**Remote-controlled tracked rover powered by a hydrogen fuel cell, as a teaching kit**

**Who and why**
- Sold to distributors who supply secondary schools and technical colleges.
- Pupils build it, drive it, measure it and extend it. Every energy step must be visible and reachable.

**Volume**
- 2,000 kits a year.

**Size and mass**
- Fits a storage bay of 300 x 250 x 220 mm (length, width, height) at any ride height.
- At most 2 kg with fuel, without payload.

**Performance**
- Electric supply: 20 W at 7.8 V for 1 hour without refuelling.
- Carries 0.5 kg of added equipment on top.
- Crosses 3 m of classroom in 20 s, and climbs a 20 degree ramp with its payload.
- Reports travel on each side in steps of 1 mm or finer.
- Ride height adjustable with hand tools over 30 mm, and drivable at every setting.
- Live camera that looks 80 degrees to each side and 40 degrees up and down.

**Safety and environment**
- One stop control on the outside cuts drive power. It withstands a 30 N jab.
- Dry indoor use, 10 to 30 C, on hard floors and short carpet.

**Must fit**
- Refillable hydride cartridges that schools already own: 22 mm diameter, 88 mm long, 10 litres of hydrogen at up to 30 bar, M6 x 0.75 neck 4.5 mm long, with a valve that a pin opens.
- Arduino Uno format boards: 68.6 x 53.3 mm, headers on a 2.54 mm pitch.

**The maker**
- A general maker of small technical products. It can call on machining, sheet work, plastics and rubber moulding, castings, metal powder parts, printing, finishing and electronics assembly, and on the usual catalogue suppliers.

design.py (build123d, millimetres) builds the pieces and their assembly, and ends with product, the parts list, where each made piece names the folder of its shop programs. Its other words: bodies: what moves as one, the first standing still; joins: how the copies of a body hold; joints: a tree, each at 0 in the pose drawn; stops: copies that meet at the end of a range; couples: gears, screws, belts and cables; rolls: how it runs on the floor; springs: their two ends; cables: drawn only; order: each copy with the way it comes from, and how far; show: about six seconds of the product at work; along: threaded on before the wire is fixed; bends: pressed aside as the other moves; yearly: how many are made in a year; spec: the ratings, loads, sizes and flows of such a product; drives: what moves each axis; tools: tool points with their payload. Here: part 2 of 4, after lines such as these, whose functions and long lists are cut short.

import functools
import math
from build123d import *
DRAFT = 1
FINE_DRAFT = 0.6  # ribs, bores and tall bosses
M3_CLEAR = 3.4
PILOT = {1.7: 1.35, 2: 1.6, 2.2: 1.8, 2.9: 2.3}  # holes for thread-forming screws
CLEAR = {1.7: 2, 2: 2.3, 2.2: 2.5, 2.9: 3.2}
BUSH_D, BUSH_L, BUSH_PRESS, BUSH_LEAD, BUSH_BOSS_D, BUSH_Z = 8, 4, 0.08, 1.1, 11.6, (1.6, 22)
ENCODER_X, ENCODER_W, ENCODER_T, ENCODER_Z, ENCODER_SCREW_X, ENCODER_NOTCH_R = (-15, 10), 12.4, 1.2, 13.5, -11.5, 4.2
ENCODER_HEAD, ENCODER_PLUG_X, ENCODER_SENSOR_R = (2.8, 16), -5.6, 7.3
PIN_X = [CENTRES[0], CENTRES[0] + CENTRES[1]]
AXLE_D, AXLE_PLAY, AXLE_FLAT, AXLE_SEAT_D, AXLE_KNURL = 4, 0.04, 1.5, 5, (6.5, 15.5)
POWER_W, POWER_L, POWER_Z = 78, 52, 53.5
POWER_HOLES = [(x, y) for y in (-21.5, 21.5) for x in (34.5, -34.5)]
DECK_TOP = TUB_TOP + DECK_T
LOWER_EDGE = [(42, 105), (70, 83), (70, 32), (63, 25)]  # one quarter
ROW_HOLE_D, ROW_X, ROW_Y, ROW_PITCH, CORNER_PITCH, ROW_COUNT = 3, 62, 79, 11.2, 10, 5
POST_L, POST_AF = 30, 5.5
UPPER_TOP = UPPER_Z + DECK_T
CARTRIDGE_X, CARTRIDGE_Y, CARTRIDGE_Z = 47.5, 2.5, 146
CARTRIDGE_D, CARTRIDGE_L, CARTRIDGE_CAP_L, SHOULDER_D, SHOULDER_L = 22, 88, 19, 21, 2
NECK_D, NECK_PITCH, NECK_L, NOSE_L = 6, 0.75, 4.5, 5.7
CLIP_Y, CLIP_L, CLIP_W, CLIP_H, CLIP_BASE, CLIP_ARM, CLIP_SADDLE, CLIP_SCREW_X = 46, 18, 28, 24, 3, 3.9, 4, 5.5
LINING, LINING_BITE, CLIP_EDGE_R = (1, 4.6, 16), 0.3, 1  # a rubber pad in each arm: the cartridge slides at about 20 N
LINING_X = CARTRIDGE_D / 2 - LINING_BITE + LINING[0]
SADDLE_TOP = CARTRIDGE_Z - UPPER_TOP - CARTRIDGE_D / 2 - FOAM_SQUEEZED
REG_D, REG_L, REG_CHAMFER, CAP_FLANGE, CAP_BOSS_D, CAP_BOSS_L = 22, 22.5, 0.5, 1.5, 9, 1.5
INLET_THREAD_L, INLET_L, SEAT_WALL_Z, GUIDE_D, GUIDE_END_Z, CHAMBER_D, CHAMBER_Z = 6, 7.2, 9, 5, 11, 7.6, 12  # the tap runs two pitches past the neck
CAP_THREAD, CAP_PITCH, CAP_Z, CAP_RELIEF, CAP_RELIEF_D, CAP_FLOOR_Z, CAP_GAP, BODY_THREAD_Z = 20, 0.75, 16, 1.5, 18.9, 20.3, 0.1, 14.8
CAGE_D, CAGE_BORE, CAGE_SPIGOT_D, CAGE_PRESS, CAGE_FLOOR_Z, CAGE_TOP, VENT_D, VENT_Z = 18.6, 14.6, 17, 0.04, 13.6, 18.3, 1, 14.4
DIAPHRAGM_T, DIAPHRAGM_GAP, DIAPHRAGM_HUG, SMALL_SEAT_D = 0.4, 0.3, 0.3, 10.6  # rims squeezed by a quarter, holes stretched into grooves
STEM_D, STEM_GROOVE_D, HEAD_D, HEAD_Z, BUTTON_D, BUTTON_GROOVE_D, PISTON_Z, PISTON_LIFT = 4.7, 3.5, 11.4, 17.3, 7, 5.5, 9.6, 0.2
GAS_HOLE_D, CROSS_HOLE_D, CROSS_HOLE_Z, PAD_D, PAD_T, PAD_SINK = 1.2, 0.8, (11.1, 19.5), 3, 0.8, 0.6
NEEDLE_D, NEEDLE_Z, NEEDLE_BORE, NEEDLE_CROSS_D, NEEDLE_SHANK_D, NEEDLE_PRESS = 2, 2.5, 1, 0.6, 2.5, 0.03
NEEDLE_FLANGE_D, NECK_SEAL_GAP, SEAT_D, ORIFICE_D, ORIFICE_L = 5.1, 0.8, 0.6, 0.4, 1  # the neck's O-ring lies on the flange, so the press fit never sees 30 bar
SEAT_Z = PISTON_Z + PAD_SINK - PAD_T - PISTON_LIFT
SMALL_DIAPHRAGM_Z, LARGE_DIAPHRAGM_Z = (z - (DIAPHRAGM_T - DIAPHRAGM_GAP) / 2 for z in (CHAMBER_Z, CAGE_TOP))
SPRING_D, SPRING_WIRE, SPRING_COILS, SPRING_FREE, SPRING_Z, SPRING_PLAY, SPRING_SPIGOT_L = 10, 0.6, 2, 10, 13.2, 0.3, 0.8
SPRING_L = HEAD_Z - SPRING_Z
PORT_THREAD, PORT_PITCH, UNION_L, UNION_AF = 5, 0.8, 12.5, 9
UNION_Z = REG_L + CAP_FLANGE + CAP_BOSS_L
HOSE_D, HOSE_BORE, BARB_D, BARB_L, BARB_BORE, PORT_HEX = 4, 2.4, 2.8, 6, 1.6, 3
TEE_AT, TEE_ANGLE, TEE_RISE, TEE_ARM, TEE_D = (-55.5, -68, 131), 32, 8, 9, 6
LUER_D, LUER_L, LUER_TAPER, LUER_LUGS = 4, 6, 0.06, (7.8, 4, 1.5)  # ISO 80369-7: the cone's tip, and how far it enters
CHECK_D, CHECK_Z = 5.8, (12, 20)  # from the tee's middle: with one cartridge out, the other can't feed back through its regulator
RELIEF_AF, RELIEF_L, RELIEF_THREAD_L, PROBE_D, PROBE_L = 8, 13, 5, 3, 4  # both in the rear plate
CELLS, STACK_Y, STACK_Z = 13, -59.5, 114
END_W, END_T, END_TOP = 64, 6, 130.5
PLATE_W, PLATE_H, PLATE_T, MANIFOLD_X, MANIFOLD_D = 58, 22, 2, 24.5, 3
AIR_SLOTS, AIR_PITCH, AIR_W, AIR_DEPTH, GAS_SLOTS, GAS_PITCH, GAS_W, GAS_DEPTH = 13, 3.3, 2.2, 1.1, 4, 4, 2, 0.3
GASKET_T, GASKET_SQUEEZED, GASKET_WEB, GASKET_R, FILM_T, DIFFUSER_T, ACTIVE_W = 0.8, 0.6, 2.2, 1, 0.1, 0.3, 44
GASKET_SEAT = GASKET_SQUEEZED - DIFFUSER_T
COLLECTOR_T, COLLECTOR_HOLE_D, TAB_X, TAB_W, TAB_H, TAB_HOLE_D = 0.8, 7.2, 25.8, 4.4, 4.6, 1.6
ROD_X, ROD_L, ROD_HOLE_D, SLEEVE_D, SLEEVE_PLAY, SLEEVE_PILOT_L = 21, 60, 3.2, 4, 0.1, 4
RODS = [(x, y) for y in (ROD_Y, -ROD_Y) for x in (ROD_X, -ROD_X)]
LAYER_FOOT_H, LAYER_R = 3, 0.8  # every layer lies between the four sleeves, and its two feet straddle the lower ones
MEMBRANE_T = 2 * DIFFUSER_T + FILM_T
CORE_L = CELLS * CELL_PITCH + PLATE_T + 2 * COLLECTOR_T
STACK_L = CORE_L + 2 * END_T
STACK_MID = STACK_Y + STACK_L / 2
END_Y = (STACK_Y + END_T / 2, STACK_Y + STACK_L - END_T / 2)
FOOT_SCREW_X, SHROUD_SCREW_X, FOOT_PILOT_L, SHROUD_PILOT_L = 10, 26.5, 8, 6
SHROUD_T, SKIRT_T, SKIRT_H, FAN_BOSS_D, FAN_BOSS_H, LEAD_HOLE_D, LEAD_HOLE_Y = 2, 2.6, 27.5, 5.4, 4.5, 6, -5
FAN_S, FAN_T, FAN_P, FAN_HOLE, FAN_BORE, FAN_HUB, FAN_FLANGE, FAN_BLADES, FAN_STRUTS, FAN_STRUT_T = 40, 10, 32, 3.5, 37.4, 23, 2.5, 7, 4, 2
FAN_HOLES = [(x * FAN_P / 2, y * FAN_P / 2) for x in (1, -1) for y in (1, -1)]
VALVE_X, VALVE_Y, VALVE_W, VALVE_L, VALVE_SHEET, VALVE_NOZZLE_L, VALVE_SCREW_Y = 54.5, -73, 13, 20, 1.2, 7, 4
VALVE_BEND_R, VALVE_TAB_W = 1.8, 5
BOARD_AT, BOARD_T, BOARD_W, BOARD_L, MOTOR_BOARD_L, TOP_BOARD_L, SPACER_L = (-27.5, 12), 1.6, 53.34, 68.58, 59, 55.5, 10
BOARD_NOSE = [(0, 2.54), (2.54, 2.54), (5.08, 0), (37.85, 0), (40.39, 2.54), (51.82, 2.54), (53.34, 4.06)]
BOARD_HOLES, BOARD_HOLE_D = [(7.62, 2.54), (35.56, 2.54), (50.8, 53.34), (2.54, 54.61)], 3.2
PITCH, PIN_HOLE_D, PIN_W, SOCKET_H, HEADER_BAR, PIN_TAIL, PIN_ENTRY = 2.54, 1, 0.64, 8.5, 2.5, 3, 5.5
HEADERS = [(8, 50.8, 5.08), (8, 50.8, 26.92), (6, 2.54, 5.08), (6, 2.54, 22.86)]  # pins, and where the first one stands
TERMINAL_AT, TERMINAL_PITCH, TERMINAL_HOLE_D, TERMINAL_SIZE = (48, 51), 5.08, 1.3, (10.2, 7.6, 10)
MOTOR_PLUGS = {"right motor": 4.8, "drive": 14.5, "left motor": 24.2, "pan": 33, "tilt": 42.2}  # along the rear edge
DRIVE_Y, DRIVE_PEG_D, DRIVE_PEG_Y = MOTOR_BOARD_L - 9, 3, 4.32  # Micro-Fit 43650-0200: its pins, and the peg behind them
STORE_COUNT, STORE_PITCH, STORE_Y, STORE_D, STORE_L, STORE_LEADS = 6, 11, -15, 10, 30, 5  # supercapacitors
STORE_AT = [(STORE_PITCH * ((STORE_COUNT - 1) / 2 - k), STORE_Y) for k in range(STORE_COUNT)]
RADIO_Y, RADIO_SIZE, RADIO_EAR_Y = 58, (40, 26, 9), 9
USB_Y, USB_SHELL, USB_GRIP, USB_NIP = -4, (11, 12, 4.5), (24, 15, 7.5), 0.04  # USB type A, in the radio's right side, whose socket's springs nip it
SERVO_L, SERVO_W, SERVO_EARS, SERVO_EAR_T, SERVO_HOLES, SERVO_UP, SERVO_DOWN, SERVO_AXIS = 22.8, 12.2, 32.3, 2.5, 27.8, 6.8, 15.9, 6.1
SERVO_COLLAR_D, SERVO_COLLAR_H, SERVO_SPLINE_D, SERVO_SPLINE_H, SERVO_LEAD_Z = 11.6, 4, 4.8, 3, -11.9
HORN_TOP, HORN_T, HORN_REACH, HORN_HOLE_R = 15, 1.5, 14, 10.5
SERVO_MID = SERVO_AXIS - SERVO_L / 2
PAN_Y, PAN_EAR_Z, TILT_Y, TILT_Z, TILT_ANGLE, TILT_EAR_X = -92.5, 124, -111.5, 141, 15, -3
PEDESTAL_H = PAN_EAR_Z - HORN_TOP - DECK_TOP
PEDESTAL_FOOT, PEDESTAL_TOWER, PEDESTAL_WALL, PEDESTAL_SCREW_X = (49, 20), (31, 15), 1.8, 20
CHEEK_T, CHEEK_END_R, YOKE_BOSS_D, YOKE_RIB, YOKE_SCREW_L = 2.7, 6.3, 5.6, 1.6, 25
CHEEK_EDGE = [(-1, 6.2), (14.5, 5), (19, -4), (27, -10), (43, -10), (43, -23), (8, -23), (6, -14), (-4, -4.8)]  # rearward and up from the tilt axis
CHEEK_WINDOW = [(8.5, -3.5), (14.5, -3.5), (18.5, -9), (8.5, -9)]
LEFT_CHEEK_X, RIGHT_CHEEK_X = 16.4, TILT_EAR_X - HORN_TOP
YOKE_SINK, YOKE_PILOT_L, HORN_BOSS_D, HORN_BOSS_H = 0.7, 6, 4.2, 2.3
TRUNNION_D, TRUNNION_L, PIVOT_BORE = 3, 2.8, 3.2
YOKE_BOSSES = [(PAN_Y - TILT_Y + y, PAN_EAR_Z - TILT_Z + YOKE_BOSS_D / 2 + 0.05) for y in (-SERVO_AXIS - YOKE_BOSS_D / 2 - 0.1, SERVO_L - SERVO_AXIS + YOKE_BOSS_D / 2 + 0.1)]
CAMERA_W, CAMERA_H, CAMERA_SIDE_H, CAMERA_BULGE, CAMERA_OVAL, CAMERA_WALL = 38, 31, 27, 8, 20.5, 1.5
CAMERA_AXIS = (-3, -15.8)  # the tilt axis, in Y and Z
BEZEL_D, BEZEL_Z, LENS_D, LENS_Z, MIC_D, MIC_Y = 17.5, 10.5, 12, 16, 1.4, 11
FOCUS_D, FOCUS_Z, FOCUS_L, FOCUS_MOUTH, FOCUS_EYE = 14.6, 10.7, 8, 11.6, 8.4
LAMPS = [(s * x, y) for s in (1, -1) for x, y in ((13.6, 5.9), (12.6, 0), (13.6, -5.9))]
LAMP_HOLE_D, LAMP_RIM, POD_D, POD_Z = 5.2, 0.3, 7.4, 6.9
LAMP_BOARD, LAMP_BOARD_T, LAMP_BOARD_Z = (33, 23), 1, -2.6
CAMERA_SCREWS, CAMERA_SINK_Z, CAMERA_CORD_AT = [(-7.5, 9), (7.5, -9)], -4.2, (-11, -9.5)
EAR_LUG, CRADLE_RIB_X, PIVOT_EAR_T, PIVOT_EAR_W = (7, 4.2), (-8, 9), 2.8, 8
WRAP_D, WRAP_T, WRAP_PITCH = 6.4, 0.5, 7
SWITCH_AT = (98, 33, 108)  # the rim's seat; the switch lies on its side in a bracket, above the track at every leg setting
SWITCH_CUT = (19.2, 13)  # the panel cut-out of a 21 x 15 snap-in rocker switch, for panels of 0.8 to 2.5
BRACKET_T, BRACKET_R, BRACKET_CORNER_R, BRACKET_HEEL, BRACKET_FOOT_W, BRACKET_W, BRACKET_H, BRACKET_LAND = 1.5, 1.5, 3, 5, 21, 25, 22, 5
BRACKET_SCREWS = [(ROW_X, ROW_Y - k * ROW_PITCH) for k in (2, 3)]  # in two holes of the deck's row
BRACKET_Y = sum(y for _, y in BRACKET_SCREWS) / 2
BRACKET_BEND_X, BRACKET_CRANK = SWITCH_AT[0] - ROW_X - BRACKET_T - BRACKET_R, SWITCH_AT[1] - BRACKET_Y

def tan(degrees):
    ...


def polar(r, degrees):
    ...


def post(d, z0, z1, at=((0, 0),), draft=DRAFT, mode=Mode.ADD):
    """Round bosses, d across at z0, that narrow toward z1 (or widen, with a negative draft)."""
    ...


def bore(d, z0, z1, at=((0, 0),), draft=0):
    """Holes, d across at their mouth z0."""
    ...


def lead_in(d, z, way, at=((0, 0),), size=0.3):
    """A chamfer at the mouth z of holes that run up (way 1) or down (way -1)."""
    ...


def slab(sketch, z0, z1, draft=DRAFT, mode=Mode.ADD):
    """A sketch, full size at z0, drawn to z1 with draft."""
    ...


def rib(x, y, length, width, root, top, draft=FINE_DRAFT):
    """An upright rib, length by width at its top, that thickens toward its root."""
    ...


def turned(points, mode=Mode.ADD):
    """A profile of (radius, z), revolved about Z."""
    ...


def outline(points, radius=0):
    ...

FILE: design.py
def bracket_arm():
    """The switch bracket from its heel to the bend: straight on the deck, then slanting forward."""
    stations = [(-BRACKET_HEEL, 0, BRACKET_FOOT_W), (LOWER_EDGE[1][0] - ROW_X, 0, BRACKET_FOOT_W), (BRACKET_BEND_X - BRACKET_LAND, BRACKET_CRANK, BRACKET_W), (BRACKET_BEND_X, BRACKET_CRANK, BRACKET_W)]
    with BuildSketch() as arm:
        add(outline([(x, y - w / 2) for x, y, w in stations] + [(x, y + w / 2) for x, y, w in stations[::-1]]))
        fillet(arm.vertices().sort_by(Axis.X)[:-2], BRACKET_CORNER_R)
        with Locations(*[(0, y - BRACKET_Y) for _, y in BRACKET_SCREWS]):
            Circle(M3_CLEAR / 2, mode=Mode.SUBTRACT)
    return arm.sketch


def bracket_panel():
    """Its upright, from the end of the bend."""
    bend_top = BRACKET_R + BRACKET_T
    with BuildSketch() as panel:
        Rectangle(BRACKET_W, BRACKET_H - bend_top, align=(Align.CENTER, Align.MIN))
        fillet(panel.vertices().group_by(Axis.Y)[-1], BRACKET_CORNER_R)
        with Locations((0, SWITCH_AT[2] - DECK_TOP - bend_top)):
            Rectangle(*SWITCH_CUT, mode=Mode.SUBTRACT)
    return panel.sketch


def make_switch_bracket():
    outer_r = BRACKET_R + BRACKET_T
    with BuildPart() as bracket:
        extrude(bracket_arm(), BRACKET_T, dir=(0, 0, 1))
        with BuildSketch(Plane.XZ.offset(-BRACKET_CRANK)):
            with Locations((BRACKET_BEND_X, outer_r)):
                Circle(outer_r)
                Circle(BRACKET_R, mode=Mode.SUBTRACT)
                Rectangle(outer_r, outer_r, align=(Align.MIN, Align.MAX), mode=Mode.INTERSECT)
        extrude(amount=BRACKET_W / 2, both=True)
        extrude(Plane.YZ.offset(BRACKET_BEND_X + BRACKET_R) * Pos(BRACKET_CRANK, outer_r) * bracket_panel(), BRACKET_T, dir=(1, 0, 0))
    return bracket.part


def clip_section(less):
    """The clip across the cartridge; its faces stand back by less, for draft."""
    height, outer, inner = CARTRIDGE_Z - UPPER_TOP, CLIP_W / 2 - less, CLIP_W / 2 - CLIP_ARM + less
    half = [(outer, less), (outer, CLIP_H - less), (inner + 0.9, CLIP_H - less), (inner, CLIP_H - 1.6 - less), (inner, CLIP_BASE - less), (CLIP_SADDLE / 2 - less, CLIP_BASE - less), (CLIP_SADDLE / 2 - less, SADDLE_TOP - less)]
    with BuildSketch() as section:
        add(outline(half + [(-x, y) for x, y in half[::-1]]))
        fillet([v for v in section.vertices() if abs(v.X) > outer - 0.1 and v.Y > height], CLIP_EDGE_R)
        with Locations((0, height)):
            Circle(CARTRIDGE_D / 2 - 0.03 + less, mode=Mode.SUBTRACT)
            Rectangle(2 * (LINING_X + less), LINING[1] + 0.2 + 2 * less, mode=Mode.SUBTRACT)
    return section.sketch


def clip_moulding():
    with BuildPart() as clip:
        for way in (1, -1):
            loft([clip_section(0), Pos(0, 0, way * CLIP_L / 2) * clip_section(CLIP_L / 2 * tan(FINE_DRAFT))], ruled=True)
    return clip.part


def make_clip():
    with BuildPart() as clip:
        add(clip_moulding())
        with BuildSketch(Plane.XZ):
            with Locations((CLIP_SCREW_X, 0), (-CLIP_SCREW_X, 0)):
                Circle(M3_CLEAR / 2)
        extrude(amount=-CLIP_BASE - 1, mode=Mode.SUBTRACT)
    return clip.part


# ---------------------------------------------------------------- fuel system


def vent(reach):
    """Opens the spring's room to the air."""
    with BuildSketch(Plane.XZ) as hole:
        with Locations((0, VENT_Z)):
            Circle(VENT_D / 2)
    extrude(hole.sketch, reach, mode=Mode.SUBTRACT)


def make_regulator_body():
    r, c, top = REG_D / 2, REG_CHAMFER, REG_L - CAP_GAP
    with BuildPart() as body:
        turned([(0, 0), (r - c, 0), (r, c), (r, top - 0.2), (r - 0.2, top), (0, top)])
        bore(NECK_D, 0, INLET_THREAD_L)
        bore(NECK_D - NECK_PITCH, 0, INLET_L)
        bore(NEEDLE_SHANK_D, INLET_L, SEAT_WALL_Z)
        bore(GUIDE_D, CHAMBER_Z, SEAT_WALL_Z)
        bore(CHAMBER_D, CHAMBER_Z, GUIDE_END_Z)
        lead_in(GUIDE_D, GUIDE_END_Z, -1)
        bore(CAP_THREAD - CAP_PITCH, top, CHAMBER_Z)
        bore(CAP_THREAD, top, BODY_THREAD_Z)
        vent(r)
    return body.part


def make_regulator_cap():
    r, c, top, relief = REG_D / 2, REG_CHAMFER, REG_L + CAP_FLANGE, REG_L - CAP_RELIEF
    with BuildPart() as cap:
        turned([(0, CAP_Z), (CAP_THREAD / 2 - c, CAP_Z), (CAP_THREAD / 2, CAP_Z + c), (CAP_THREAD / 2, relief), (CAP_RELIEF_D / 2, relief), (CAP_RELIEF_D / 2, REG_L), (r, REG_L), (r, top - c), (r - c, top),
                (CAP_BOSS_D / 2, top), (CAP_BOSS_D / 2, UNION_Z), (0, UNION_Z)])
        bore(CAGE_SPIGOT_D, CAP_Z, CAGE_TOP + DIAPHRAGM_GAP)
        lead_in(CAGE_SPIGOT_D, CAP_Z, 1, size=0.2)
        bore(CAGE_BORE, CAP_Z, CAP_FLOOR_Z)
        bore(PORT_THREAD, CAP_FLOOR_Z, UNION_Z)
    return cap.part


def cage_profile():
    spigot = (CAGE_SPIGOT_D + CAGE_PRESS) / 2
    return [(spigot - 0.3, CAGE_TOP), (spigot, CAGE_TOP - 0.3), (spigot, CAP_Z), (CAGE_D / 2, CAP_Z), (CAGE_D / 2, CHAMBER_Z)]


def make_regulator_cage():
    """Pressed into the cap, it shuts the spring in and clamps the large diaphragm; the cap's thread drives it onto the small one."""
    with BuildPart() as cage:
        turned([(0, CAGE_TOP), *cage_profile(), (0, CHAMBER_Z)])
        bore(CAGE_BORE, CAGE_TOP, CAGE_FLOOR_Z)
        bore(SPRING_D + SPRING_PLAY, CAGE_TOP, SPRING_Z)
        bore(CHAMBER_D, CHAMBER_Z, CAGE_TOP)
        bore(SMALL_SEAT_D, CHAMBER_Z, CHAMBER_Z + DIAPHRAGM_GAP)
        vent(CAGE_D / 2)
    return cage.part


def piston_profile():
    stem, spigot, head, button = STEM_D / 2, (SPRING_D - SPRING_PLAY) / 2 - SPRING_WIRE, HEAD_D / 2, BUTTON_D / 2
    return [(stem - 0.2, PISTON_Z), (stem, PISTON_Z + 0.2), (stem, HEAD_Z - SPRING_SPIGOT_L), (spigot, HEAD_Z - SPRING_SPIGOT_L), (spigot, HEAD_Z), (head, HEAD_Z), (head, LARGE_DIAPHRAGM_Z),
            (button, LARGE_DIAPHRAGM_Z), (button, CAP_FLOOR_Z - 0.3), (button - 0.3, CAP_FLOOR_Z)]


def make_regulator_piston():
    """The gas goes from the seat through it to the outlet."""
    with BuildPart() as piston:
        turned([(0, PISTON_Z), *piston_profile(), (0, CAP_FLOOR_Z)])
        for d, z in ((STEM_GROOVE_D, SMALL_DIAPHRAGM_Z), (BUTTON_GROOVE_D, LARGE_DIAPHRAGM_Z)):
            turned([(d / 2, z), (HEAD_D, z), (HEAD_D, z + DIAPHRAGM_T), (d / 2, z + DIAPHRAGM_T)], Mode.SUBTRACT)
        bore(PAD_D + 0.05, PISTON_Z, PISTON_Z + PAD_SINK)
        bore(GAS_HOLE_D, CAP_FLOOR_Z, CROSS_HOLE_Z[0] - 0.1)
        with Locations(*[(0, 0, z) for z in CROSS_HOLE_Z]):
            Cylinder(CROSS_HOLE_D / 2, HEAD_D, rotation=(90, 0, 0), mode=Mode.SUBTRACT)
    return piston.part


SMALL_DIAPHRAGM, LARGE_DIAPHRAGM = (SMALL_SEAT_D - 0.3, STEM_GROOVE_D - DIAPHRAGM_HUG), (CAGE_SPIGOT_D - 0.3, BUTTON_GROOVE_D - DIAPHRAGM_HUG)  # outside, hole


def make_small_diaphragm():
    return sleeve(*SMALL_DIAPHRAGM, DIAPHRAGM_T)


def make_large_diaphragm():
    return sleeve(*LARGE_DIAPHRAGM, DIAPHRAGM_T)


def needle_profile():
    pin, shank, flange, seal = NEEDLE_D / 2, (NEEDLE_SHANK_D + NEEDLE_PRESS) / 2, NEEDLE_FLANGE_D / 2, NOSE_L + NECK_SEAL_GAP
    return [(pin - 0.2, NEEDLE_Z), (pin, NEEDLE_Z + 0.2), (pin, seal), (flange, seal), (flange, INLET_L), (shank, INLET_L), (shank, SEAT_WALL_Z - 0.3), (SEAT_D / 2, SEAT_Z)]


def make_needle():
    """One end opens the cartridge's valve, the other is the regulator's seat."""
    with BuildPart() as needle:
        turned([(0, NEEDLE_Z), *needle_profile(), (0, SEAT_Z)])
        bore(NEEDLE_BORE, NEEDLE_Z, SEAT_Z - ORIFICE_L)
        bore(ORIFICE_D, NEEDLE_Z, SEAT_Z)
        with Locations((0, 0, NEEDLE_Z + NEEDLE_D / 2)):  # the gas gets in here, as the valve's pin covers the end
            Cylinder(NEEDLE_CROSS_D / 2, NEEDLE_FLANGE_D, rotation=(90, 0, 0), mode=Mode.SUBTRACT)
    return needle.part


def make_regulator_spring():
    return sleeve(SPRING_D, SPRING_D - 2 * SPRING_WIRE, SPRING_L)


MANIFOLDS = [(MANIFOLD_X, 0), (-MANIFOLD_X, 0)]


def end_plate_outline():
    with BuildSketch() as shape:
        with Locations((0, (END_TOP + DECK_TOP) / 2 - STACK_Z)):
            Rectangle(END_W, END_TOP - DECK_TOP)
    return shape.sketch


END_PILOTS = [(s * x, y - STACK_Z, way, PILOT[screw], depth) for s in (1, -1)
              for x, y, way, screw, depth in ((SHROUD_SCREW_X, END_TOP, -1, 2.2, SHROUD_PILOT_L), (FOOT_SCREW_X, DECK_TOP, 1, 2.9, FOOT_PILOT_L))]


def end_plate(upper_d, lower_d):
    with BuildPart() as plate:
        extrude(end_plate_outline(), END_T)
        bore(upper_d, 0, END_T, RODS[:2])
        bore(lower_d, 0, END_T, RODS[2:])
        for x, y, way, d, depth in END_PILOTS:
            with Locations((x, y + way * depth / 2, END_T / 2)):
                Cylinder(d / 2, depth, rotation=(90, 0, 0), mode=Mode.SUBTRACT)
    return plate.part


def make_rear_plate():
    with BuildPart() as plate:
        add(end_plate(SLEEVE_D + SLEEVE_PLAY, SLEEVE_D + SLEEVE_PLAY))  # the sleeves enter it before the gaskets are squeezed
        bore(PORT_THREAD, 0, END_T, MANIFOLDS[1:])  # the relief valve, on the inlet manifold
        bore(PROBE_D, 0, END_T)  # the probe's tip reaches the collector
    return plate.part


def make_front_plate():
    with BuildPart() as plate:
        add(end_plate(ROD_HOLE_D, 3))  # tapped M3 for the lower tie rods
        bore(PORT_THREAD, 0, END_T, MANIFOLDS)
    return plate.part


def layer_corners():
    x, y, foot = PLATE_W / 2, PLATE_H / 2, ROD_X + SLEEVE_D / 2 + SLEEVE_PLAY
    half = [(foot, -y), (foot, -y - LAYER_FOOT_H), (x, -y - LAYER_FOOT_H), (x, y)]
    return half + [(-u, v) for u, v in half[::-1]]


def layer_outline():
    return outline(layer_corners(), LAYER_R)


def make_cathode_plate():
    """Upright air channels in its rear face."""
    with BuildPart() as plate:
        extrude(layer_outline(), PLATE_T, dir=(0, 0, 1))
        with GridLocations(AIR_PITCH, 0, AIR_SLOTS, 1):
            Box(AIR_W, PLATE_H, 2 * AIR_DEPTH, mode=Mode.SUBTRACT)
        bore(MANIFOLD_D, 0, PLATE_T, MANIFOLDS)
    return plate.part


def make_bipolar_plate():
    """Air channels behind; in front, hydrogen channels from one manifold to the other, and a step for the gasket."""
    with BuildPart() as plate:
        add(make_cathode_plate())
        with BuildSketch(Plane.XY.offset(PLATE_T)):
            with GridLocations(0, GAS_PITCH, 1, GAS_SLOTS):
                Rectangle(2 * MANIFOLD_X, GAS_W)
            with Locations(*MANIFOLDS):
                Rectangle(GAS_W, (GAS_SLOTS - 1) * GAS_PITCH + GAS_W)
        extrude(amount=-GAS_DEPTH, mode=Mode.SUBTRACT)
        with BuildSketch(Plane.XY.offset(PLATE_T)):
            add(layer_outline())
            RectangleRounded(PLATE_W - 2 * GASKET_WEB - 0.3, PLATE_H - 2 * GASKET_WEB - 0.3, GASKET_R, mode=Mode.SUBTRACT)
        extrude(amount=-GASKET_SEAT, mode=Mode.SUBTRACT)
    return plate.part


def make_gasket():
    with BuildPart() as gasket:
        with BuildSketch():
            add(layer_outline())
            RectangleRounded(PLATE_W - 2 * GASKET_WEB, PLATE_H - 2 * GASKET_WEB, GASKET_R, mode=Mode.SUBTRACT)
        extrude(amount=GASKET_T)
    return gasket.part


def make_collector():
    with BuildPart() as collector:
        with BuildSketch():
            add(layer_outline())
            with Locations((TAB_X, PLATE_H / 2)):
                RectangleRounded(TAB_W, 2 * TAB_H, 1)
            with Locations((TAB_X, PLATE_H / 2 + TAB_H / 2)):
                Circle(TAB_HOLE_D / 2, mode=Mode.SUBTRACT)
            with Locations(*MANIFOLDS):
                Circle(COLLECTOR_HOLE_D / 2, mode=Mode.SUBTRACT)  # each holds an O-ring
        extrude(amount=COLLECTOR_T)
    return collector.part


SHROUD_SCREWS = [(x, y - STACK_MID) for y in END_Y for x in (SHROUD_SCREW_X, -SHROUD_SCREW_X)]


def make_shroud():
    with BuildPart() as shroud:
        with BuildSketch():
            RectangleRounded(END_W, STACK_L, 1)
        extrude(amount=SHROUD_T)
        for side in (1, -1):  # the skirts end above the deck, and the air comes in under them
            rib(side * (END_W - SKIRT_T) / 2, 0, SKIRT_T - 2 * SKIRT_H * tan(FINE_DRAFT), CORE_L - 0.9, 0, -SKIRT_H)
        post(FAN_BOSS_D, 0, -FAN_BOSS_H, FAN_HOLES)
        bore(FAN_BORE, 0, SHROUD_T)
        bore(PILOT[2.9], -FAN_BOSS_H, SHROUD_T, FAN_HOLES, FINE_DRAFT)
        bore(CLEAR[2.2], 0, SHROUD_T, SHROUD_SCREWS)
        bore(LEAD_HOLE_D, 0, SHROUD_T, [(TAB_X - 1, LEAD_HOLE_Y)])
    return shroud.part


# ---------------------------------------------------------------- camera head


def pedestal_tower(inset=0):
    with BuildSketch() as plan:
        SlotOverall(PEDESTAL_TOWER[0] - 2 * inset, PEDESTAL_TOWER[1] - 2 * inset)
    return plan.sketch


def make_pedestal():
    horn_screws = [(HORN_HOLE_R, 0), (-HORN_HOLE_R, 0)]
    with BuildPart() as pedestal:
        with BuildSketch():
            RectangleRounded(*PEDESTAL_FOOT, 4)
        extrude(amount=2)
        slab(pedestal_tower(), 0, PEDESTAL_H)
        slab(pedestal_tower(PEDESTAL_WALL), 0, PEDESTAL_H - PEDESTAL_WALL, mode=Mode.SUBTRACT)
        post(3.8, PEDESTAL_H - PEDESTAL_WALL, PEDESTAL_H - 6, horn_screws)
        bore(PILOT[1.7], PEDESTAL_H, PEDESTAL_H - 6, horn_screws)
        bore(4, PEDESTAL_H, PEDESTAL_H - PEDESTAL_WALL)  # centres the horn's screw
        bore(M3_CLEAR, 0, 2, [(PEDESTAL_SCREW_X, 0), (-PEDESTAL_SCREW_X, 0)])
    return pedestal.part


def cheek(reach, way):
    """Half the yoke: a side plate on Z = 0 whose bosses and ribs reach toward the middle and grip the pan servo by its case and ears."""
    ear_top = PAN_EAR_Z - TILT_Z - SERVO_EAR_T - 0.05
    (front, level), (rear, _) = YOKE_BOSSES
    with BuildPart() as half:
        with BuildSketch():
            add(outline(CHEEK_EDGE[::-1], 1))
            Circle(CHEEK_END_R)
            add(outline(CHEEK_WINDOW[::-1], 0.8), mode=Mode.SUBTRACT)
        extrude(amount=-way * CHEEK_T, dir=(0, 0, 1))
        post(YOKE_BOSS_D, way * reach, 0, YOKE_BOSSES, -FINE_DRAFT)
        rib((front + rear) / 2, level, rear - front - 3, YOKE_RIB, 0, way * (reach - SERVO_W / 2 - 0.05))
        for x in (front + 0.8, rear - 0.8):
            rib(x, ear_top - YOKE_RIB / 2, 3.6, YOKE_RIB, 0, way * (reach - 0.5))
    return half.part


def make_left_cheek():
    with BuildPart() as left:
        add(cheek(LEFT_CHEEK_X, -1))
        bore(PILOT[2.2], -LEFT_CHEEK_X, YOKE_PILOT_L - LEFT_CHEEK_X, YOKE_BOSSES, FINE_DRAFT)
        post(TRUNNION_D, 0, 0.4 - TRUNNION_L, draft=0)
        post(TRUNNION_D, 0.4 - TRUNNION_L, -TRUNNION_L, draft=40)
    return left.part


def make_right_cheek():
    with BuildPart() as right:
        add(cheek(-RIGHT_CHEEK_X, 1))
        for mouth in (-CHEEK_T, -RIGHT_CHEEK_X):
            bore(CLEAR[2.2] + 0.2, mouth, -(RIGHT_CHEEK_X + CHEEK_T) / 2, YOKE_BOSSES, FINE_DRAFT)
        bore(3.8, -CHEEK_T, 0)  # centres the horn's screw
        bore(4.6, -CHEEK_T, YOKE_SINK - CHEEK_T, YOKE_BOSSES)
        post(HORN_BOSS_D, -CHEEK_T, -CHEEK_T - HORN_BOSS_H, [(HORN_HOLE_R, 0)])
        bore(PILOT[1.7], -CHEEK_T - HORN_BOSS_H, 0, [(HORN_HOLE_R, 0)])
    return right.part

def camera_form(way, inset=0):
    """The camera's front half (way 1) or rear half (way -1), or with an inset the room in it."""
    x, side, crown = CAMERA_W / 2 - inset, CAMERA_SIDE_H / 2 - inset, CAMERA_H / 2 - inset
    with BuildSketch() as face:
        with BuildLine():
            for s in (1, -1):
                ThreePointArc((s * x, s * side), (0, s * crown), (-s * x, s * side))
                Line((s * x, -side), (s * x, side))
        make_face()
        fillet(face.vertices(), 2.5 - inset)
    with BuildPart() as form:
        slab(face.sketch, 0, way * (CAMERA_BULGE + 1), 2)
        with BuildSketch(Plane.XZ):
            Ellipse(CAMERA_OVAL - inset, CAMERA_BULGE - inset)
        extrude(amount=CAMERA_H, both=True, mode=Mode.INTERSECT)
    return form.part


def make_camera_front():
    board_top = LAMP_BOARD_Z + LAMP_BOARD_T
    with BuildPart() as front:
        add(camera_form(1))
        post(BEZEL_D + 0.3, 2, BEZEL_Z, draft=2)
        chamfer(front.edges().group_by(Axis.Z)[-1], 0.8)
        for lamps in (LAMPS[:3], LAMPS[3:]):
            with BuildSketch(mode=Mode.PRIVATE) as pod:
                with BuildLine(mode=Mode.PRIVATE) as arc:
                    ThreePointArc(*lamps)
                SlotArc(arc.wires()[0], POD_D + 0.4)
            slab(pod.sketch, 2, POD_Z, 3)
        add(camera_form(1, CAMERA_WALL), mode=Mode.SUBTRACT)
        post(4, board_top, CAMERA_BULGE - 1.4, CAMERA_SCREWS, -DRAFT)
        bore(PILOT[1.7], board_top, 4.8, CAMERA_SCREWS)
        bore(LENS_D + 0.6, BEZEL_Z, 2, draft=DRAFT)
        bore(LAMP_HOLE_D + 0.1, CAMERA_BULGE, 0, LAMPS, FINE_DRAFT)
        bore(LAMP_HOLE_D + 2 * LAMP_RIM, POD_Z + LAMP_RIM / 2, POD_Z - 2 * LAMP_RIM, LAMPS, 30)  # a bevelled rim round each lamp
        bore(MIC_D, CAMERA_BULGE, 2, [(0, MIC_Y)])
    return front.part


AXIS_Y, AXIS_Z = CAMERA_AXIS
EAR_HOLE_Y = AXIS_Y - SERVO_MID - SERVO_HOLES / 2
PIVOT_EAR_X = TILT_EAR_X + SERVO_DOWN + 0.3


def camera_back_moulding():
    with BuildPart() as back:
        add(camera_form(-1))
        # The tilt servo lies on two ribs, between a lug for its lower ear and the ear for the yoke's trunnion
        for x in CRADLE_RIB_X:
            rib(x, 0, 1.4, 11, -2, AXIS_Z + SERVO_W / 2 + 0.05)
        rib(TILT_EAR_X + EAR_LUG[0] / 2 + 0.05, EAR_HOLE_Y - 0.1, *EAR_LUG, -2, AXIS_Z - 2.5)
        rib(PIVOT_EAR_X + PIVOT_EAR_T / 2, AXIS_Y, PIVOT_EAR_T - 0.1, PIVOT_EAR_W, -2, AXIS_Z - 3)
        add(camera_form(-1, CAMERA_WALL), mode=Mode.SUBTRACT)
        post(5.6, LAMP_BOARD_Z, 1.4 - CAMERA_BULGE, CAMERA_SCREWS, -DRAFT)
        bore(3.6, CAMERA_SINK_Z, -CAMERA_BULGE, CAMERA_SCREWS, -DRAFT)
        bore(CLEAR[1.7], LAMP_BOARD_Z, CAMERA_SINK_Z, CAMERA_SCREWS)
        bore(4, -CAMERA_BULGE, 0, [CAMERA_CORD_AT], DRAFT)
    return back.part


def make_camera_back():
    with BuildPart() as back:
        add(camera_back_moulding())
        with Locations((TILT_EAR_X + EAR_LUG[0] / 2, EAR_HOLE_Y, AXIS_Z)):
            Cylinder(PILOT[2] / 2, EAR_LUG[0] + 1, rotation=(0, 90, 0), mode=Mode.SUBTRACT)
        with Locations((PIVOT_EAR_X + PIVOT_EAR_T / 2, AXIS_Y, AXIS_Z)):
            Cylinder(PIVOT_BORE / 2, PIVOT_EAR_T + 1, rotation=(0, 90, 0), mode=Mode.SUBTRACT)
    return back.part


def make_focus_ring():
    seat = LENS_Z - FOCUS_Z
    with BuildPart() as ring:
        turned([(LENS_D / 2 + 0.2, 0), (FOCUS_D / 2, 0), (FOCUS_D / 2 - 0.15, FOCUS_L - 0.4), (FOCUS_D / 2 - 0.55, FOCUS_L), (FOCUS_MOUTH / 2, FOCUS_L), (FOCUS_EYE / 2, seat + 1), (FOCUS_EYE / 2, seat),
                (LENS_D / 2 + 0.03, seat), (LENS_D / 2 + 0.03, seat - 2.5)])
    return ring.part


# ---------------------------------------------------------------- boards


def header_pins(count, x, y):
    return [(x, y + k * PITCH) for k in range(count)]


TERMINAL_PINS = [(TERMINAL_AT[0] + s * TERMINAL_PITCH / 2, TERMINAL_AT[1]) for s in (-1, 1)]


def uno_outline(length):
    return outline(BOARD_NOSE + [(BOARD_W, length), (0, length)])


def uno_board(length, holes):
    with BuildPart() as board:
        extrude(uno_outline(length), BOARD_T, dir=(0, 0, 1))
        bore(BOARD_HOLE_D, 0, BOARD_T, holes)
        bore(PIN_HOLE_D, 0, BOARD_T, [pin for header in HEADERS for pin in header_pins(*header)])
    return board.part


def make_controller_board():
    return uno_board(BOARD_L, BOARD_HOLES)


def make_motor_board():
    with BuildPart() as board:
        add(uno_board(MOTOR_BOARD_L, BOARD_HOLES[:3]))
        bore(DRIVE_PEG_D, 0, BOARD_T, [(MOTOR_PLUGS["drive"], DRIVE_Y + DRIVE_PEG_Y)])
    return board.part


def make_breakout_board():
    with BuildPart() as board:
        add(uno_board(TOP_BOARD_L, BOARD_HOLES[:2]))
        bore(TERMINAL_HOLE_D, 0, BOARD_T, TERMINAL_PINS)
    return board.part


def power_outline():
    with BuildSketch() as shape:
        RectangleRounded(POWER_W, POWER_L, 2)
    return shape.sketch


def make_power_board():
    with BuildPart() as board:
        extrude(power_outline(), BOARD_T)
        bore(BOARD_HOLE_D, 0, BOARD_T, POWER_HOLES)
        bore(PIN_HOLE_D, 0, BOARD_T, [(x + s * STORE_LEADS / 2, y) for x, y in STORE_AT for s in (1, -1)])
    return board.part


ENCODER_HOLES, ENCODER_HOLE_D = [(ENCODER_SCREW_X, 0), (0, 0)], 2.2


def encoder_outline():
    with BuildSketch() as shape:
        with Locations((sum(ENCODER_X) / 2, 0)):
            Rectangle(ENCODER_X[1] - ENCODER_X[0], ENCODER_W)
        with Locations((ENCODER_HEAD[0], 0)):
            Rectangle(ENCODER_X[1] - ENCODER_HEAD[0], ENCODER_HEAD[1], align=(Align.MIN, Align.CENTER))
        fillet(shape.vertices(), 0.8)
        with Locations((PIN_X[0], 0)):
            Circle(ENCODER_NOTCH_R, mode=Mode.SUBTRACT)
    return shape.sketch


def make_encoder_board():
    with BuildPart() as board:
        extrude(encoder_outline(), ENCODER_T)
        bore(ENCODER_HOLE_D, 0, ENCODER_T, ENCODER_HOLES)
    return board.part


def lamp_outline():
    with BuildSketch() as shape:
        RectangleRounded(*LAMP_BOARD, 2)
    return shape.sketch


def make_lamp_board():
    with BuildPart() as board:
        extrude(lamp_outline(), LAMP_BOARD_T)
        bore(CLEAR[1.7], 0, LAMP_BOARD_T, CAMERA_SCREWS)
        bore(0.9, 0, LAMP_BOARD_T, [(x, y + s * PITCH / 2) for x, y in LAMPS for s in (1, -1)])
    return board.part


# ---------------------------------------------------------------- bought parts

MOTOR_D, MOTOR_FLATS, MOTOR_L, MOTOR_CAP, MOTOR_SHAFT_D, MOTOR_SHAFT_L, MOTOR_BOSS_D, MOTOR_BOSS_H, MOTOR_TAB_Y = 20, 15, 25, 5, 2, 9.5, 6, 1.6, 6.6  # size 130
MOTOR_TAIL_D, MOTOR_TAIL_H = 10, 2


def sleeve(d, hole, length):
    with BuildPart() as part:
        post(d, 0, length, draft=0)
        if hole:
            bore(hole, 0, length)
    return part.part


def hexagon(af, z0, z1):
    with BuildSketch(Plane.XY.offset(z0)) as shape:
        RegularPolygon(af / 2, 6, major_radius=False)
    extrude(shape.sketch, z1 - z0)


def pan_screw(d, length, head_d, head_h, point, tip_d):
    with BuildPart() as screw:
        turned([(0, -length), (tip_d / 2, -length), (d / 2, point - length), (d / 2, 0), (head_d / 2, 0), (head_d / 2, head_h * 0.55), (head_d * 0.42, head_h * 0.85), (head_d * 0.3, head_h), (0, head_h)])
        with Locations((0, 0, head_h)):
            with PolarLocations(0, 2, 0, 180):
                Box(head_d * 0.55, d * 0.2, head_h, mode=Mode.SUBTRACT)
    return screw.part


def make_tapping_screw(d, length):
    return pan_screw(d, length, 1.9 * d, 0.83 * d, 0.8 * d, 0.2 * d)


def make_machine_screw(d, length):
    return pan_screw(d, length, {2: 4, 3: 5.6}[d], 0.8 * d, 0.12 * d, 0.76 * d)


def make_cap_screw(length):
    with BuildPart() as screw:
        turned([(0, -length), (1.15, -length), (1.5, 0.35 - length), (1.5, 0), (2.75, 0), (2.75, 2.7), (2.45, 3), (0, 3)])
        with BuildSketch(Plane.XY.offset(3)):
            RegularPolygon(1.25, 6, major_radius=False)
        extrude(amount=-1.5, mode=Mode.SUBTRACT)
    return screw.part


def make_hex_spacer(length, depth):
    with BuildPart() as spacer:
        hexagon(POST_AF, 0, length)
        bore(3, 0, depth)
        bore(3, length, length - depth)
    return spacer.part


def make_nut():
    return make_hex_spacer(2.4, 2.4)


def make_lock_nut():
    with BuildPart() as nut:
        add(make_nut())
        post(5.2, 2.4, 4, draft=14)
        bore(3, 0, 4)
    return nut.part


def make_pin(d, length):
    with BuildPart() as pin:
        post(d, 0, length, draft=0)
        chamfer(pin.edges().filter_by(GeomType.CIRCLE), 0.1 * d)
    return pin.part


def make_rod():
    with BuildPart() as rod:
        post(3, 0, -ROD_L, draft=0)
        chamfer(rod.edges().filter_by(GeomType.CIRCLE), 0.35)
    return rod.part


def make_insert():
    with BuildPart() as insert:
        post(4, 0, -4, draft=0)
        bore(3, 0, -4)
    return insert.part


def make_membrane():
    """A membrane electrode assembly. The anode's diffusion layer fills the gasket's window; the cathode's lies flush in a glass-epoxy frame,
    which carries the gasket over the air channels and sags 0.002 there."""
    window = (ACTIVE_W, PLATE_H - 2 * GASKET_WEB - 0.4)
    with BuildPart() as membrane:
        Box(*window, DIFFUSER_T, align=(Align.CENTER, Align.CENTER, Align.MIN))
        extrude(Pos(0, 0, DIFFUSER_T) * layer_outline(), FILM_T + DIFFUSER_T, dir=(0, 0, 1))
        with BuildSketch(Plane.XY.offset(MEMBRANE_T)):  # the joint between the cathode's layer and its frame
            Rectangle(window[0] + 0.4, window[1] + 0.4)
            Rectangle(*window, mode=Mode.SUBTRACT)
        extrude(amount=-DIFFUSER_T / 2, mode=Mode.SUBTRACT)
        bore(MANIFOLD_D, 0, MEMBRANE_T, MANIFOLDS)
    return membrane.part


def make_bush():
    with BuildPart() as bush:
        add(sleeve(BUSH_D, AXLE_D, BUSH_L))
        chamfer(bush.edges().filter_by(GeomType.CIRCLE), 0.2)
    return bush.part


def make_o_ring(hole, cord):
    with BuildPart() as ring:
        Torus((hole + cord) / 2, cord / 2)
    return ring.part


def make_motor():
    with BuildPart() as motor:
        for less, top, bottom in ((0, 0, MOTOR_CAP - MOTOR_L), (0.5, MOTOR_CAP - MOTOR_L, -MOTOR_L)):
            with BuildSketch(Plane.XY.offset(top)):
                Circle(MOTOR_D / 2 - less)
                Rectangle(MOTOR_FLATS - 2 * less, MOTOR_D, mode=Mode.INTERSECT)
            extrude(amount=bottom - top)
        fillet(motor.faces().sort_by(Axis.Z)[-1].edges(), 0.9)
        post(MOTOR_BOSS_D, 0, MOTOR_BOSS_H, draft=0)
        post(MOTOR_TAIL_D, -MOTOR_L, -MOTOR_L - MOTOR_TAIL_H, draft=0)
        bore(MOTOR_SHAFT_D + 0.04, MOTOR_BOSS_H, -2.6)
        with Locations((0, MOTOR_TAB_Y, -MOTOR_L - 1.5), (0, -MOTOR_TAB_Y, -MOTOR_L - 1.5)):
            Box(2, 0.4, 3)
    return motor.part


def make_motor_shaft():
    with BuildPart() as shaft:
        post(MOTOR_SHAFT_D, -2.5, MOTOR_SHAFT_L, draft=0)
        chamfer(shaft.edges().group_by(Axis.Z)[-1], 0.2)
    return shaft.part


def make_servo_case():
    with BuildPart() as case:
        with BuildSketch(Plane.XY.offset(-SERVO_DOWN)):
            with Locations((SERVO_MID, 0)):
                RectangleRounded(SERVO_L, SERVO_W, 0.6)
        extrude(amount=SERVO_DOWN + SERVO_UP)
        with BuildSketch(Plane.XY.offset(3.6), Plane.XY.offset(-10)):  # seams between lid, middle and floor
            with Locations((SERVO_MID, 0)):
                Rectangle(SERVO_L + 1, SERVO_W + 1)
                Rectangle(SERVO_L - 0.5, SERVO_W - 0.5, mode=Mode.SUBTRACT)
        extrude(amount=0.25, mode=Mode.SUBTRACT)
        with BuildSketch():
            with Locations((SERVO_MID, 0)):
                RectangleRounded(SERVO_EARS, SERVO_W, 0.6)
                with GridLocations(SERVO_HOLES, 0, 2, 1):
                    Circle(1.1, mode=Mode.SUBTRACT)
                with GridLocations(SERVO_EARS, 0, 2, 1):
                    Rectangle(4, 1, mode=Mode.SUBTRACT)
        extrude(amount=SERVO_EAR_T)
        post(SERVO_COLLAR_D, SERVO_UP, SERVO_UP + SERVO_COLLAR_H, draft=0)
        post(5.6, SERVO_UP, SERVO_UP + SERVO_COLLAR_H, [(-6.6, 0)], 0)
        bore(SERVO_SPLINE_D + 0.2, SERVO_UP + SERVO_COLLAR_H, SERVO_UP + 2)
        corners = [(SERVO_MID + x * (SERVO_L / 2 - 1.8), y * (SERVO_W / 2 - 1.8)) for x in (1, -1) for y in (1, -1)]
        bore(2.4, -SERVO_DOWN, 1 - SERVO_DOWN, corners)  # the case's four screws
        post(1.8, 1 - SERVO_DOWN, 0.2 - SERVO_DOWN, corners, 10)
        with Locations((SERVO_AXIS, 0, SERVO_LEAD_Z)):
            Box(3, 3.9, 1.7, mode=Mode.SUBTRACT)
    return case.part


def make_servo_output():
    with BuildPart() as output:
        post(SERVO_SPLINE_D, SERVO_UP + 2, SERVO_UP + SERVO_COLLAR_H + SERVO_SPLINE_H, draft=0)
    return output.part


def make_horn(arms):
    low = SERVO_UP + SERVO_COLLAR_H + 0.5
    with BuildPart() as horn:
        post(SERVO_SPLINE_D + 2.4, low, HORN_TOP, draft=0)
        with BuildSketch(Plane.XY.offset(HORN_TOP - HORN_T)):
            with PolarLocations(HORN_REACH / 2, arms, 90):
                SlotOverall(HORN_REACH, 4.6)
            with PolarLocations(HORN_HOLE_R, arms, 90):
                Circle(CLEAR[1.7] / 2, mode=Mode.SUBTRACT)
        extrude(amount=HORN_T)
        bore(SERVO_SPLINE_D, low, SERVO_UP + SERVO_COLLAR_H + SERVO_SPLINE_H)
        post(3.6, HORN_TOP, HORN_TOP + 1, draft=0)  # its screw
    return horn.part


def make_fan_frame():
    """The outlet, with the struts, on Z = 0."""
    with BuildPart() as frame:
        with BuildSketch():
            RectangleRounded(FAN_S, FAN_S, 3.8)
        extrude(amount=FAN_FLANGE)
        post(FAN_S - 0.3, 0, FAN_T, draft=0)
        post(7.4, 0, FAN_T, FAN_HOLES, 0)
        bore(FAN_BORE, 0, FAN_T)
        bore(FAN_HOLE, 0, FAN_T, FAN_HOLES)
        with BuildSketch():
            Circle(FAN_HUB / 2)
            with PolarLocations((FAN_HUB + FAN_BORE) / 4, FAN_STRUTS, 10):
                Rectangle((FAN_BORE - FAN_HUB) / 2 + 1.6, 2.6)
        extrude(amount=FAN_STRUT_T)
        post(3, 0, FAN_T - 3, draft=0)  # bearing tube
    return frame.part


def make_fan_rotor():
    low, high, tip = FAN_STRUT_T + 0.4, FAN_T - 0.5, FAN_BORE / 2 - 0.6
    with BuildPart() as blade:
        for r, lean in ((FAN_HUB / 2 - 1.6, 48), (tip + 2, 30)):
            half = 0.42 * (high - low) / math.sin(math.radians(lean))
            with BuildSketch(Plane((r, 0, (low + high) / 2), (0, *polar(1, lean)), (1, 0, 0))):
                Rectangle(2 * half, 0.8)
        loft()
        with Locations((0, 0, (low + high) / 2)):
            Cylinder(tip, high - low, mode=Mode.INTERSECT)
    with BuildPart() as rotor:
        post(FAN_HUB, low, high, draft=0)
        with PolarLocations(0, FAN_BLADES):
            add(blade.part)
        bore(3.1, low, FAN_T - 2.9)
    return rotor.part


def make_cartridge():
    r, end = CARTRIDGE_D / 2, NOSE_L - CARTRIDGE_L
    with BuildPart() as can:
        turned([(0, -SHOULDER_L), (r - 0.4, -SHOULDER_L), (r, -SHOULDER_L - 0.4), (r, end + CARTRIDGE_CAP_L), (r - 0.8, end + CARTRIDGE_CAP_L), (r - 0.8, end + 2), (r - 2, end + 1), (0, end + 1)])
    return can.part


def make_cartridge_cap():
    end = NOSE_L - CARTRIDGE_L
    with BuildPart() as cap:
        post(CARTRIDGE_D, end, end + CARTRIDGE_CAP_L, draft=0)
        fillet(cap.edges().group_by(Axis.Z)[0], 1.5)
        add(make_cartridge(), mode=Mode.SUBTRACT)
    return cap.part


def make_cartridge_valve():
    with BuildPart() as valve:
        turned([(0, -SHOULDER_L), (SHOULDER_D / 2, -SHOULDER_L), (SHOULDER_D / 2, -0.5), (SHOULDER_D / 2 - 0.5, 0), (NECK_D / 2, 0), (NECK_D / 2, NECK_L), (2.4, NECK_L), (2.4, NOSE_L), (0, NOSE_L)])
        bore(NEEDLE_D + 0.2, NOSE_L, 0)
    return valve.part


def make_union():
    with BuildPart() as union:
        post(PORT_THREAD, -3.5, 3.5, draft=0)
        hexagon(UNION_AF, 0, 2.6)
        hexagon(UNION_AF, 3.2, 8.5)
        post(UNION_AF, 8.5, UNION_L, draft=20)
        bore(HOSE_D - 0.1, UNION_L, UNION_L - BARB_L)
        post(HOSE_BORE + 0.1, UNION_L - BARB_L, UNION_L - 1, draft=0)
        bore(BARB_BORE, -3.5, UNION_L)
    return union.part


def barb(z):
    turned([(0, z), (BARB_D / 2 - 0.15, z), (BARB_D / 2 - 0.15, z + BARB_L / 2), (BARB_D / 2, z + BARB_L / 2), (HOSE_BORE / 2 - 0.1, z + BARB_L), (0, z + BARB_L)])


def make_port():
    with BuildPart() as port:
        post(PORT_THREAD, 0, -4, draft=0)
        hexagon(7, 0, PORT_HEX)
        barb(PORT_HEX)
        bore(BARB_BORE, -4, PORT_HEX + BARB_L)
    return port.part


def luer(length, mode):
    post(LUER_D, TEE_ARM - LUER_L, TEE_ARM - LUER_L + length, draft=-math.degrees(math.atan(LUER_TAPER / 2)), mode=mode)


def make_tee():
    """Two luer sockets, up and along X, and a barb below."""
    with BuildPart() as arm:
        post(TEE_D, 0, TEE_ARM, draft=0)
        with BuildSketch(Plane.XY.offset(TEE_ARM)):
            Circle(LUER_LUGS[0] / 2)
            Rectangle(*LUER_LUGS[:2], mode=Mode.INTERSECT)
        extrude(amount=-LUER_LUGS[2])
        luer(LUER_L, Mode.SUBTRACT)
    with BuildPart() as leg:
        post(TEE_D, 0, TEE_ARM, draft=0)
        barb(TEE_ARM)
    with BuildPart() as tee:
        with Locations(*TEE_INLETS):
            add(arm.part)
        add(FLIP * leg.part)
        with Locations(*TEE_INLETS, FLIP):
            Cylinder(BARB_BORE / 2, TEE_ARM + BARB_L, align=(Align.CENTER, Align.CENTER, Align.MIN), mode=Mode.SUBTRACT)
    return tee.part


def make_check_valve():
    with BuildPart() as check:
        luer(CHECK_Z[0] - TEE_ARM + LUER_L, Mode.ADD)
        post(CHECK_D, *CHECK_Z, draft=0)
        fillet(check.edges().filter_by(GeomType.CIRCLE).group_by(SortBy.RADIUS)[-1], 0.5)
        barb(CHECK_Z[1])
        bore(BARB_BORE, 0, CHECK_Z[1] + BARB_L)
    return check.part


def make_relief_valve():
    with BuildPart() as relief:
        post(PORT_THREAD, 0, -RELIEF_THREAD_L, draft=0)
        hexagon(RELIEF_AF, 0, PORT_HEX)
        post(RELIEF_AF - 0.5, PORT_HEX, RELIEF_L, draft=0)
        bore(HOSE_BORE, -RELIEF_THREAD_L, PORT_HEX)  # to the poppet
        bore(HOSE_BORE, RELIEF_L, RELIEF_L - PORT_HEX)  # the vent
    return relief.part


def make_probe():
    with BuildPart() as stud:
        post(PROBE_D, 0, -END_T, draft=0)
        hexagon(POST_AF, 0, PROBE_L)
    return stud.part


def make_valve_frame():
    """Its axis on Z, the open nozzle toward +Z, the foot toward -Y."""
    with BuildPart() as frame:
        with BuildSketch(Plane.YZ) as section:
            Rectangle(VALVE_W, VALVE_L)
            fillet(section.vertices().group_by(Axis.Y)[-1], VALVE_BEND_R)
            with Locations((0.4, 0)):
                Rectangle(VALVE_W - 2 * VALVE_SHEET - 0.8, VALVE_L - 2 * VALVE_SHEET, mode=Mode.SUBTRACT)
        extrude(amount=VALVE_W / 2, both=True)
        with Locations((0, VALVE_W / 2, (VALVE_SHEET - VALVE_L) / 2)):  # the end plate's tab is staked in a notch
            Box(VALVE_TAB_W + 1, 1, VALVE_SHEET + 1, mode=Mode.SUBTRACT)
            Box(VALVE_TAB_W, 1.2, VALVE_SHEET)
        post(4.2, VALVE_L / 2, VALVE_L / 2 + 1, draft=0)
        post(3, VALVE_L / 2, VALVE_L / 2 + VALVE_NOZZLE_L, draft=0)
        post(BARB_D, -VALVE_L / 2, -VALVE_L / 2 - BARB_L, draft=1)
        for way in (1, -1):
            bore(BARB_BORE, way * (VALVE_L / 2 - VALVE_SHEET), way * VALVE_L)
            with Locations((0, -VALVE_W / 2, way * VALVE_SCREW_Y)):
                Cylinder(2 / 2, 5, rotation=(90, 0, 0), mode=Mode.SUBTRACT)  # M2
    return frame.part


def make_valve_coil():
    with BuildPart() as coil:
        with BuildSketch():
            with Locations((0, 0.6)):
                RectangleRounded(VALVE_W + 0.6, VALVE_W - 2 * VALVE_SHEET - 1.2, 2)
        extrude(amount=VALVE_L / 2 - VALVE_SHEET, both=True)
    return coil.part


def make_hose(start, out, between, end, into):
    """Silicone tube that sits straight on a barb at each end."""
    first, last = ([Vector(at) + Vector(way) * (BARB_L * k / 3) for k in steps] for at, way, steps in ((start, out, range(4)), (end, into, range(-3, 1))))
    with BuildPart() as hose:
        with BuildLine() as path:
            Spline(*first, *between, *last, tangents=(out, into))
        with BuildSketch(Plane(start, z_dir=out)):
            Circle(HOSE_D / 2)
            Circle(HOSE_BORE / 2, mode=Mode.SUBTRACT)
        sweep(path=path.edges()[0])
    return hose.part


def spine(points, steps):
    """Places along a smooth curve, each with its heading and two directions across it."""
    curve, across, places = Edge.make_spline([Vector(p) for p in points]), Vector(0, 0, 1), []
    for k in range(steps + 1):
        heading = curve % (k / steps)
        across = (across - heading * across.dot(heading)).normalized()
        places.append((curve @ (k / steps), heading, across, heading.cross(across)))
    return places


def make_wrap(points):
    """Spiral wrap: a flat band wound round a loom."""
    turns = round(Edge.make_spline([Vector(p) for p in points]).length / WRAP_PITCH)
    outer, inner = WRAP_D / 2, WRAP_D / 2 - WRAP_T
    places, lag = spine(points, 12 * turns), 11
    edges = []
    for r, shift in ((outer, 0), (outer, lag), (inner, lag), (inner, 0)):
        edges.append(Edge.make_spline([at + (u * math.cos(k * math.pi / 6) + v * math.sin(k * math.pi / 6)) * r for k, (at, _, u, v) in enumerate(places[shift:len(places) - lag + shift])], parameters=list(range(len(places) - lag))))
    faces = [Face.make_surface_from_curves(a, b) for a, b in zip(edges, edges[1:] + edges[:1])]
    ends = [Face.make_surface_from_curves(Edge.make_line(edges[0] @ t, edges[1] @ t), Edge.make_line(edges[3] @ t, edges[2] @ t)) for t in (0, 1)]
    return Solid(Shell(faces + ends)).fix()


def make_socket(count, tail):
    """A 2.54 mm socket strip; with long tails it stacks."""
    pins = header_pins(count, 0, 0)
    with BuildPart() as socket:
        with Locations((0, (count - 1) * PITCH / 2, SOCKET_H / 2)):
            Box(2.5, count * PITCH, SOCKET_H)
        with Locations(*[(x, y, SOCKET_H) for x, y in pins]):
            Box(PIN_W, PIN_W, 2 * PIN_ENTRY + 1, mode=Mode.SUBTRACT)
        with Locations(*[(x, y, -tail / 2) for x, y in pins]):
            Box(PIN_W, PIN_W, tail)
    return socket.part


def make_header(count):
    """A 2.54 mm pin strip under a board."""
    with BuildPart() as header:
        with Locations((0, (count - 1) * PITCH / 2, -HEADER_BAR / 2)):
            Box(2.5, count * PITCH, HEADER_BAR)
        with Locations(*[(x, y, PIN_TAIL) for x, y in header_pins(count, 0, 0)]):
            Box(PIN_W, PIN_W, PIN_TAIL + HEADER_BAR + PIN_ENTRY, align=(Align.CENTER, Align.CENTER, Align.MAX))
    return header.part


def make_header_bar(count):
    """The spacing bar on a stacking socket's tails."""
    with BuildPart() as bar:
        with Locations((0, (count - 1) * PITCH / 2, -HEADER_BAR / 2)):
            Box(2.5, count * PITCH, HEADER_BAR)
        with Locations(*header_pins(count, 0, 0)):
            Box(PIN_W, PIN_W, 2 * HEADER_BAR, mode=Mode.SUBTRACT)
    return bar.part


def make_terminal():
    width, depth, height = TERMINAL_SIZE
    poles = [(TERMINAL_PITCH / 2, 0), (-TERMINAL_PITCH / 2, 0)]
    with BuildPart() as terminal:
        with BuildSketch(Plane.YZ):
            Polygon((-depth / 2, 0), (depth / 2, 0), (depth / 2, height), (1.5 - depth / 2, height), (-depth / 2, height * 0.6), align=None)
        extrude(amount=width / 2, both=True)
        bore(3.6, height, height - 2.5, poles)
        with Locations(*[(x, depth / 2, 3.2) for x, _ in poles]):
            Box(3, 6, 3.4, mode=Mode.SUBTRACT)
        post(1, 0, -3.5, poles, 0)
    return terminal.part


def make_supercapacitor():
    r = STORE_D / 2
    with BuildPart() as can:
        turned([(0, 0), (r - 0.5, 0), (r, 0.5), (r, 2), (r - 0.5, 2.8), (r, 3.6), (r, STORE_L - 0.5), (r - 0.5, STORE_L), (0, STORE_L)])
        post(0.6, 0, -PIN_TAIL, [(STORE_LEADS / 2, 0), (-STORE_LEADS / 2, 0)], 0)
    return can.part


def make_lamp():
    with BuildPart() as lamp:
        post(5.8, 0, 1, draft=0)
        post(5, 1, 6.1, draft=0)
        with Locations((0, 0, 6.1)):
            Sphere(2.5, 0, 90, align=(Align.CENTER, Align.CENTER, Align.MIN))
        with Locations((0, PITCH / 2, -1), (0, -PITCH / 2, -1)):
            Box(0.5, 0.5, 2)  # leads, clipped
    return lamp.part


def make_camera_module():
    base = LAMP_BOARD_Z + LAMP_BOARD_T
    with BuildPart() as module:
        with Locations((0, 0, base + 2)):
            Box(LENS_D + 0.6, LENS_D + 0.6, 4)
        post(LENS_D, base, LENS_Z, draft=0)  # M12 lens barrel
        bore(FOCUS_EYE - 1.4, LENS_Z, LENS_Z - 1.5)
    return module.part


def make_lens():
    r = (FOCUS_EYE - 1.4) / 2
    with BuildPart() as lens:
        with BuildSketch(Plane.XZ):
            with BuildLine():
                Polyline((r, LENS_Z - 0.5), (r, LENS_Z - 1.5), (0, LENS_Z - 1.5), (0, LENS_Z + 0.6))
                TangentArc((0, LENS_Z + 0.6), (r, LENS_Z - 0.5), tangent=(1, 0))
            make_face()
        revolve(axis=Axis.Z)
    return lens.part


def make_radio():
    with BuildPart() as radio:
        with BuildSketch():
            RectangleRounded(*RADIO_SIZE[:2], 2)
        extrude(amount=RADIO_SIZE[2])
        with BuildSketch():
            with Locations((0, RADIO_EAR_Y)):
                SlotOverall(RADIO_SIZE[0] + 16, 7)
        extrude(amount=2)
        bore(M3_CLEAR, 0, 2, [(x, RADIO_EAR_Y) for x, _ in RADIO_SCREWS])
        with Locations((-RADIO_SIZE[0] / 2, USB_Y, RADIO_SIZE[2] / 2)):
            Box(*USB_SHELL[:2], USB_SHELL[2] - USB_NIP, align=(Align.MIN, Align.CENTER, Align.CENTER), mode=Mode.SUBTRACT)
    return radio.part


def make_usb_plug():
    """Its shell points along X."""
    with BuildPart() as plug:
        Box(*USB_GRIP, align=(Align.MAX, Align.CENTER, Align.CENTER))
        fillet(plug.edges().filter_by(Axis.X), 2)
        Box(*USB_SHELL, align=(Align.MIN, Align.CENTER, Align.CENTER))
    return plug.part
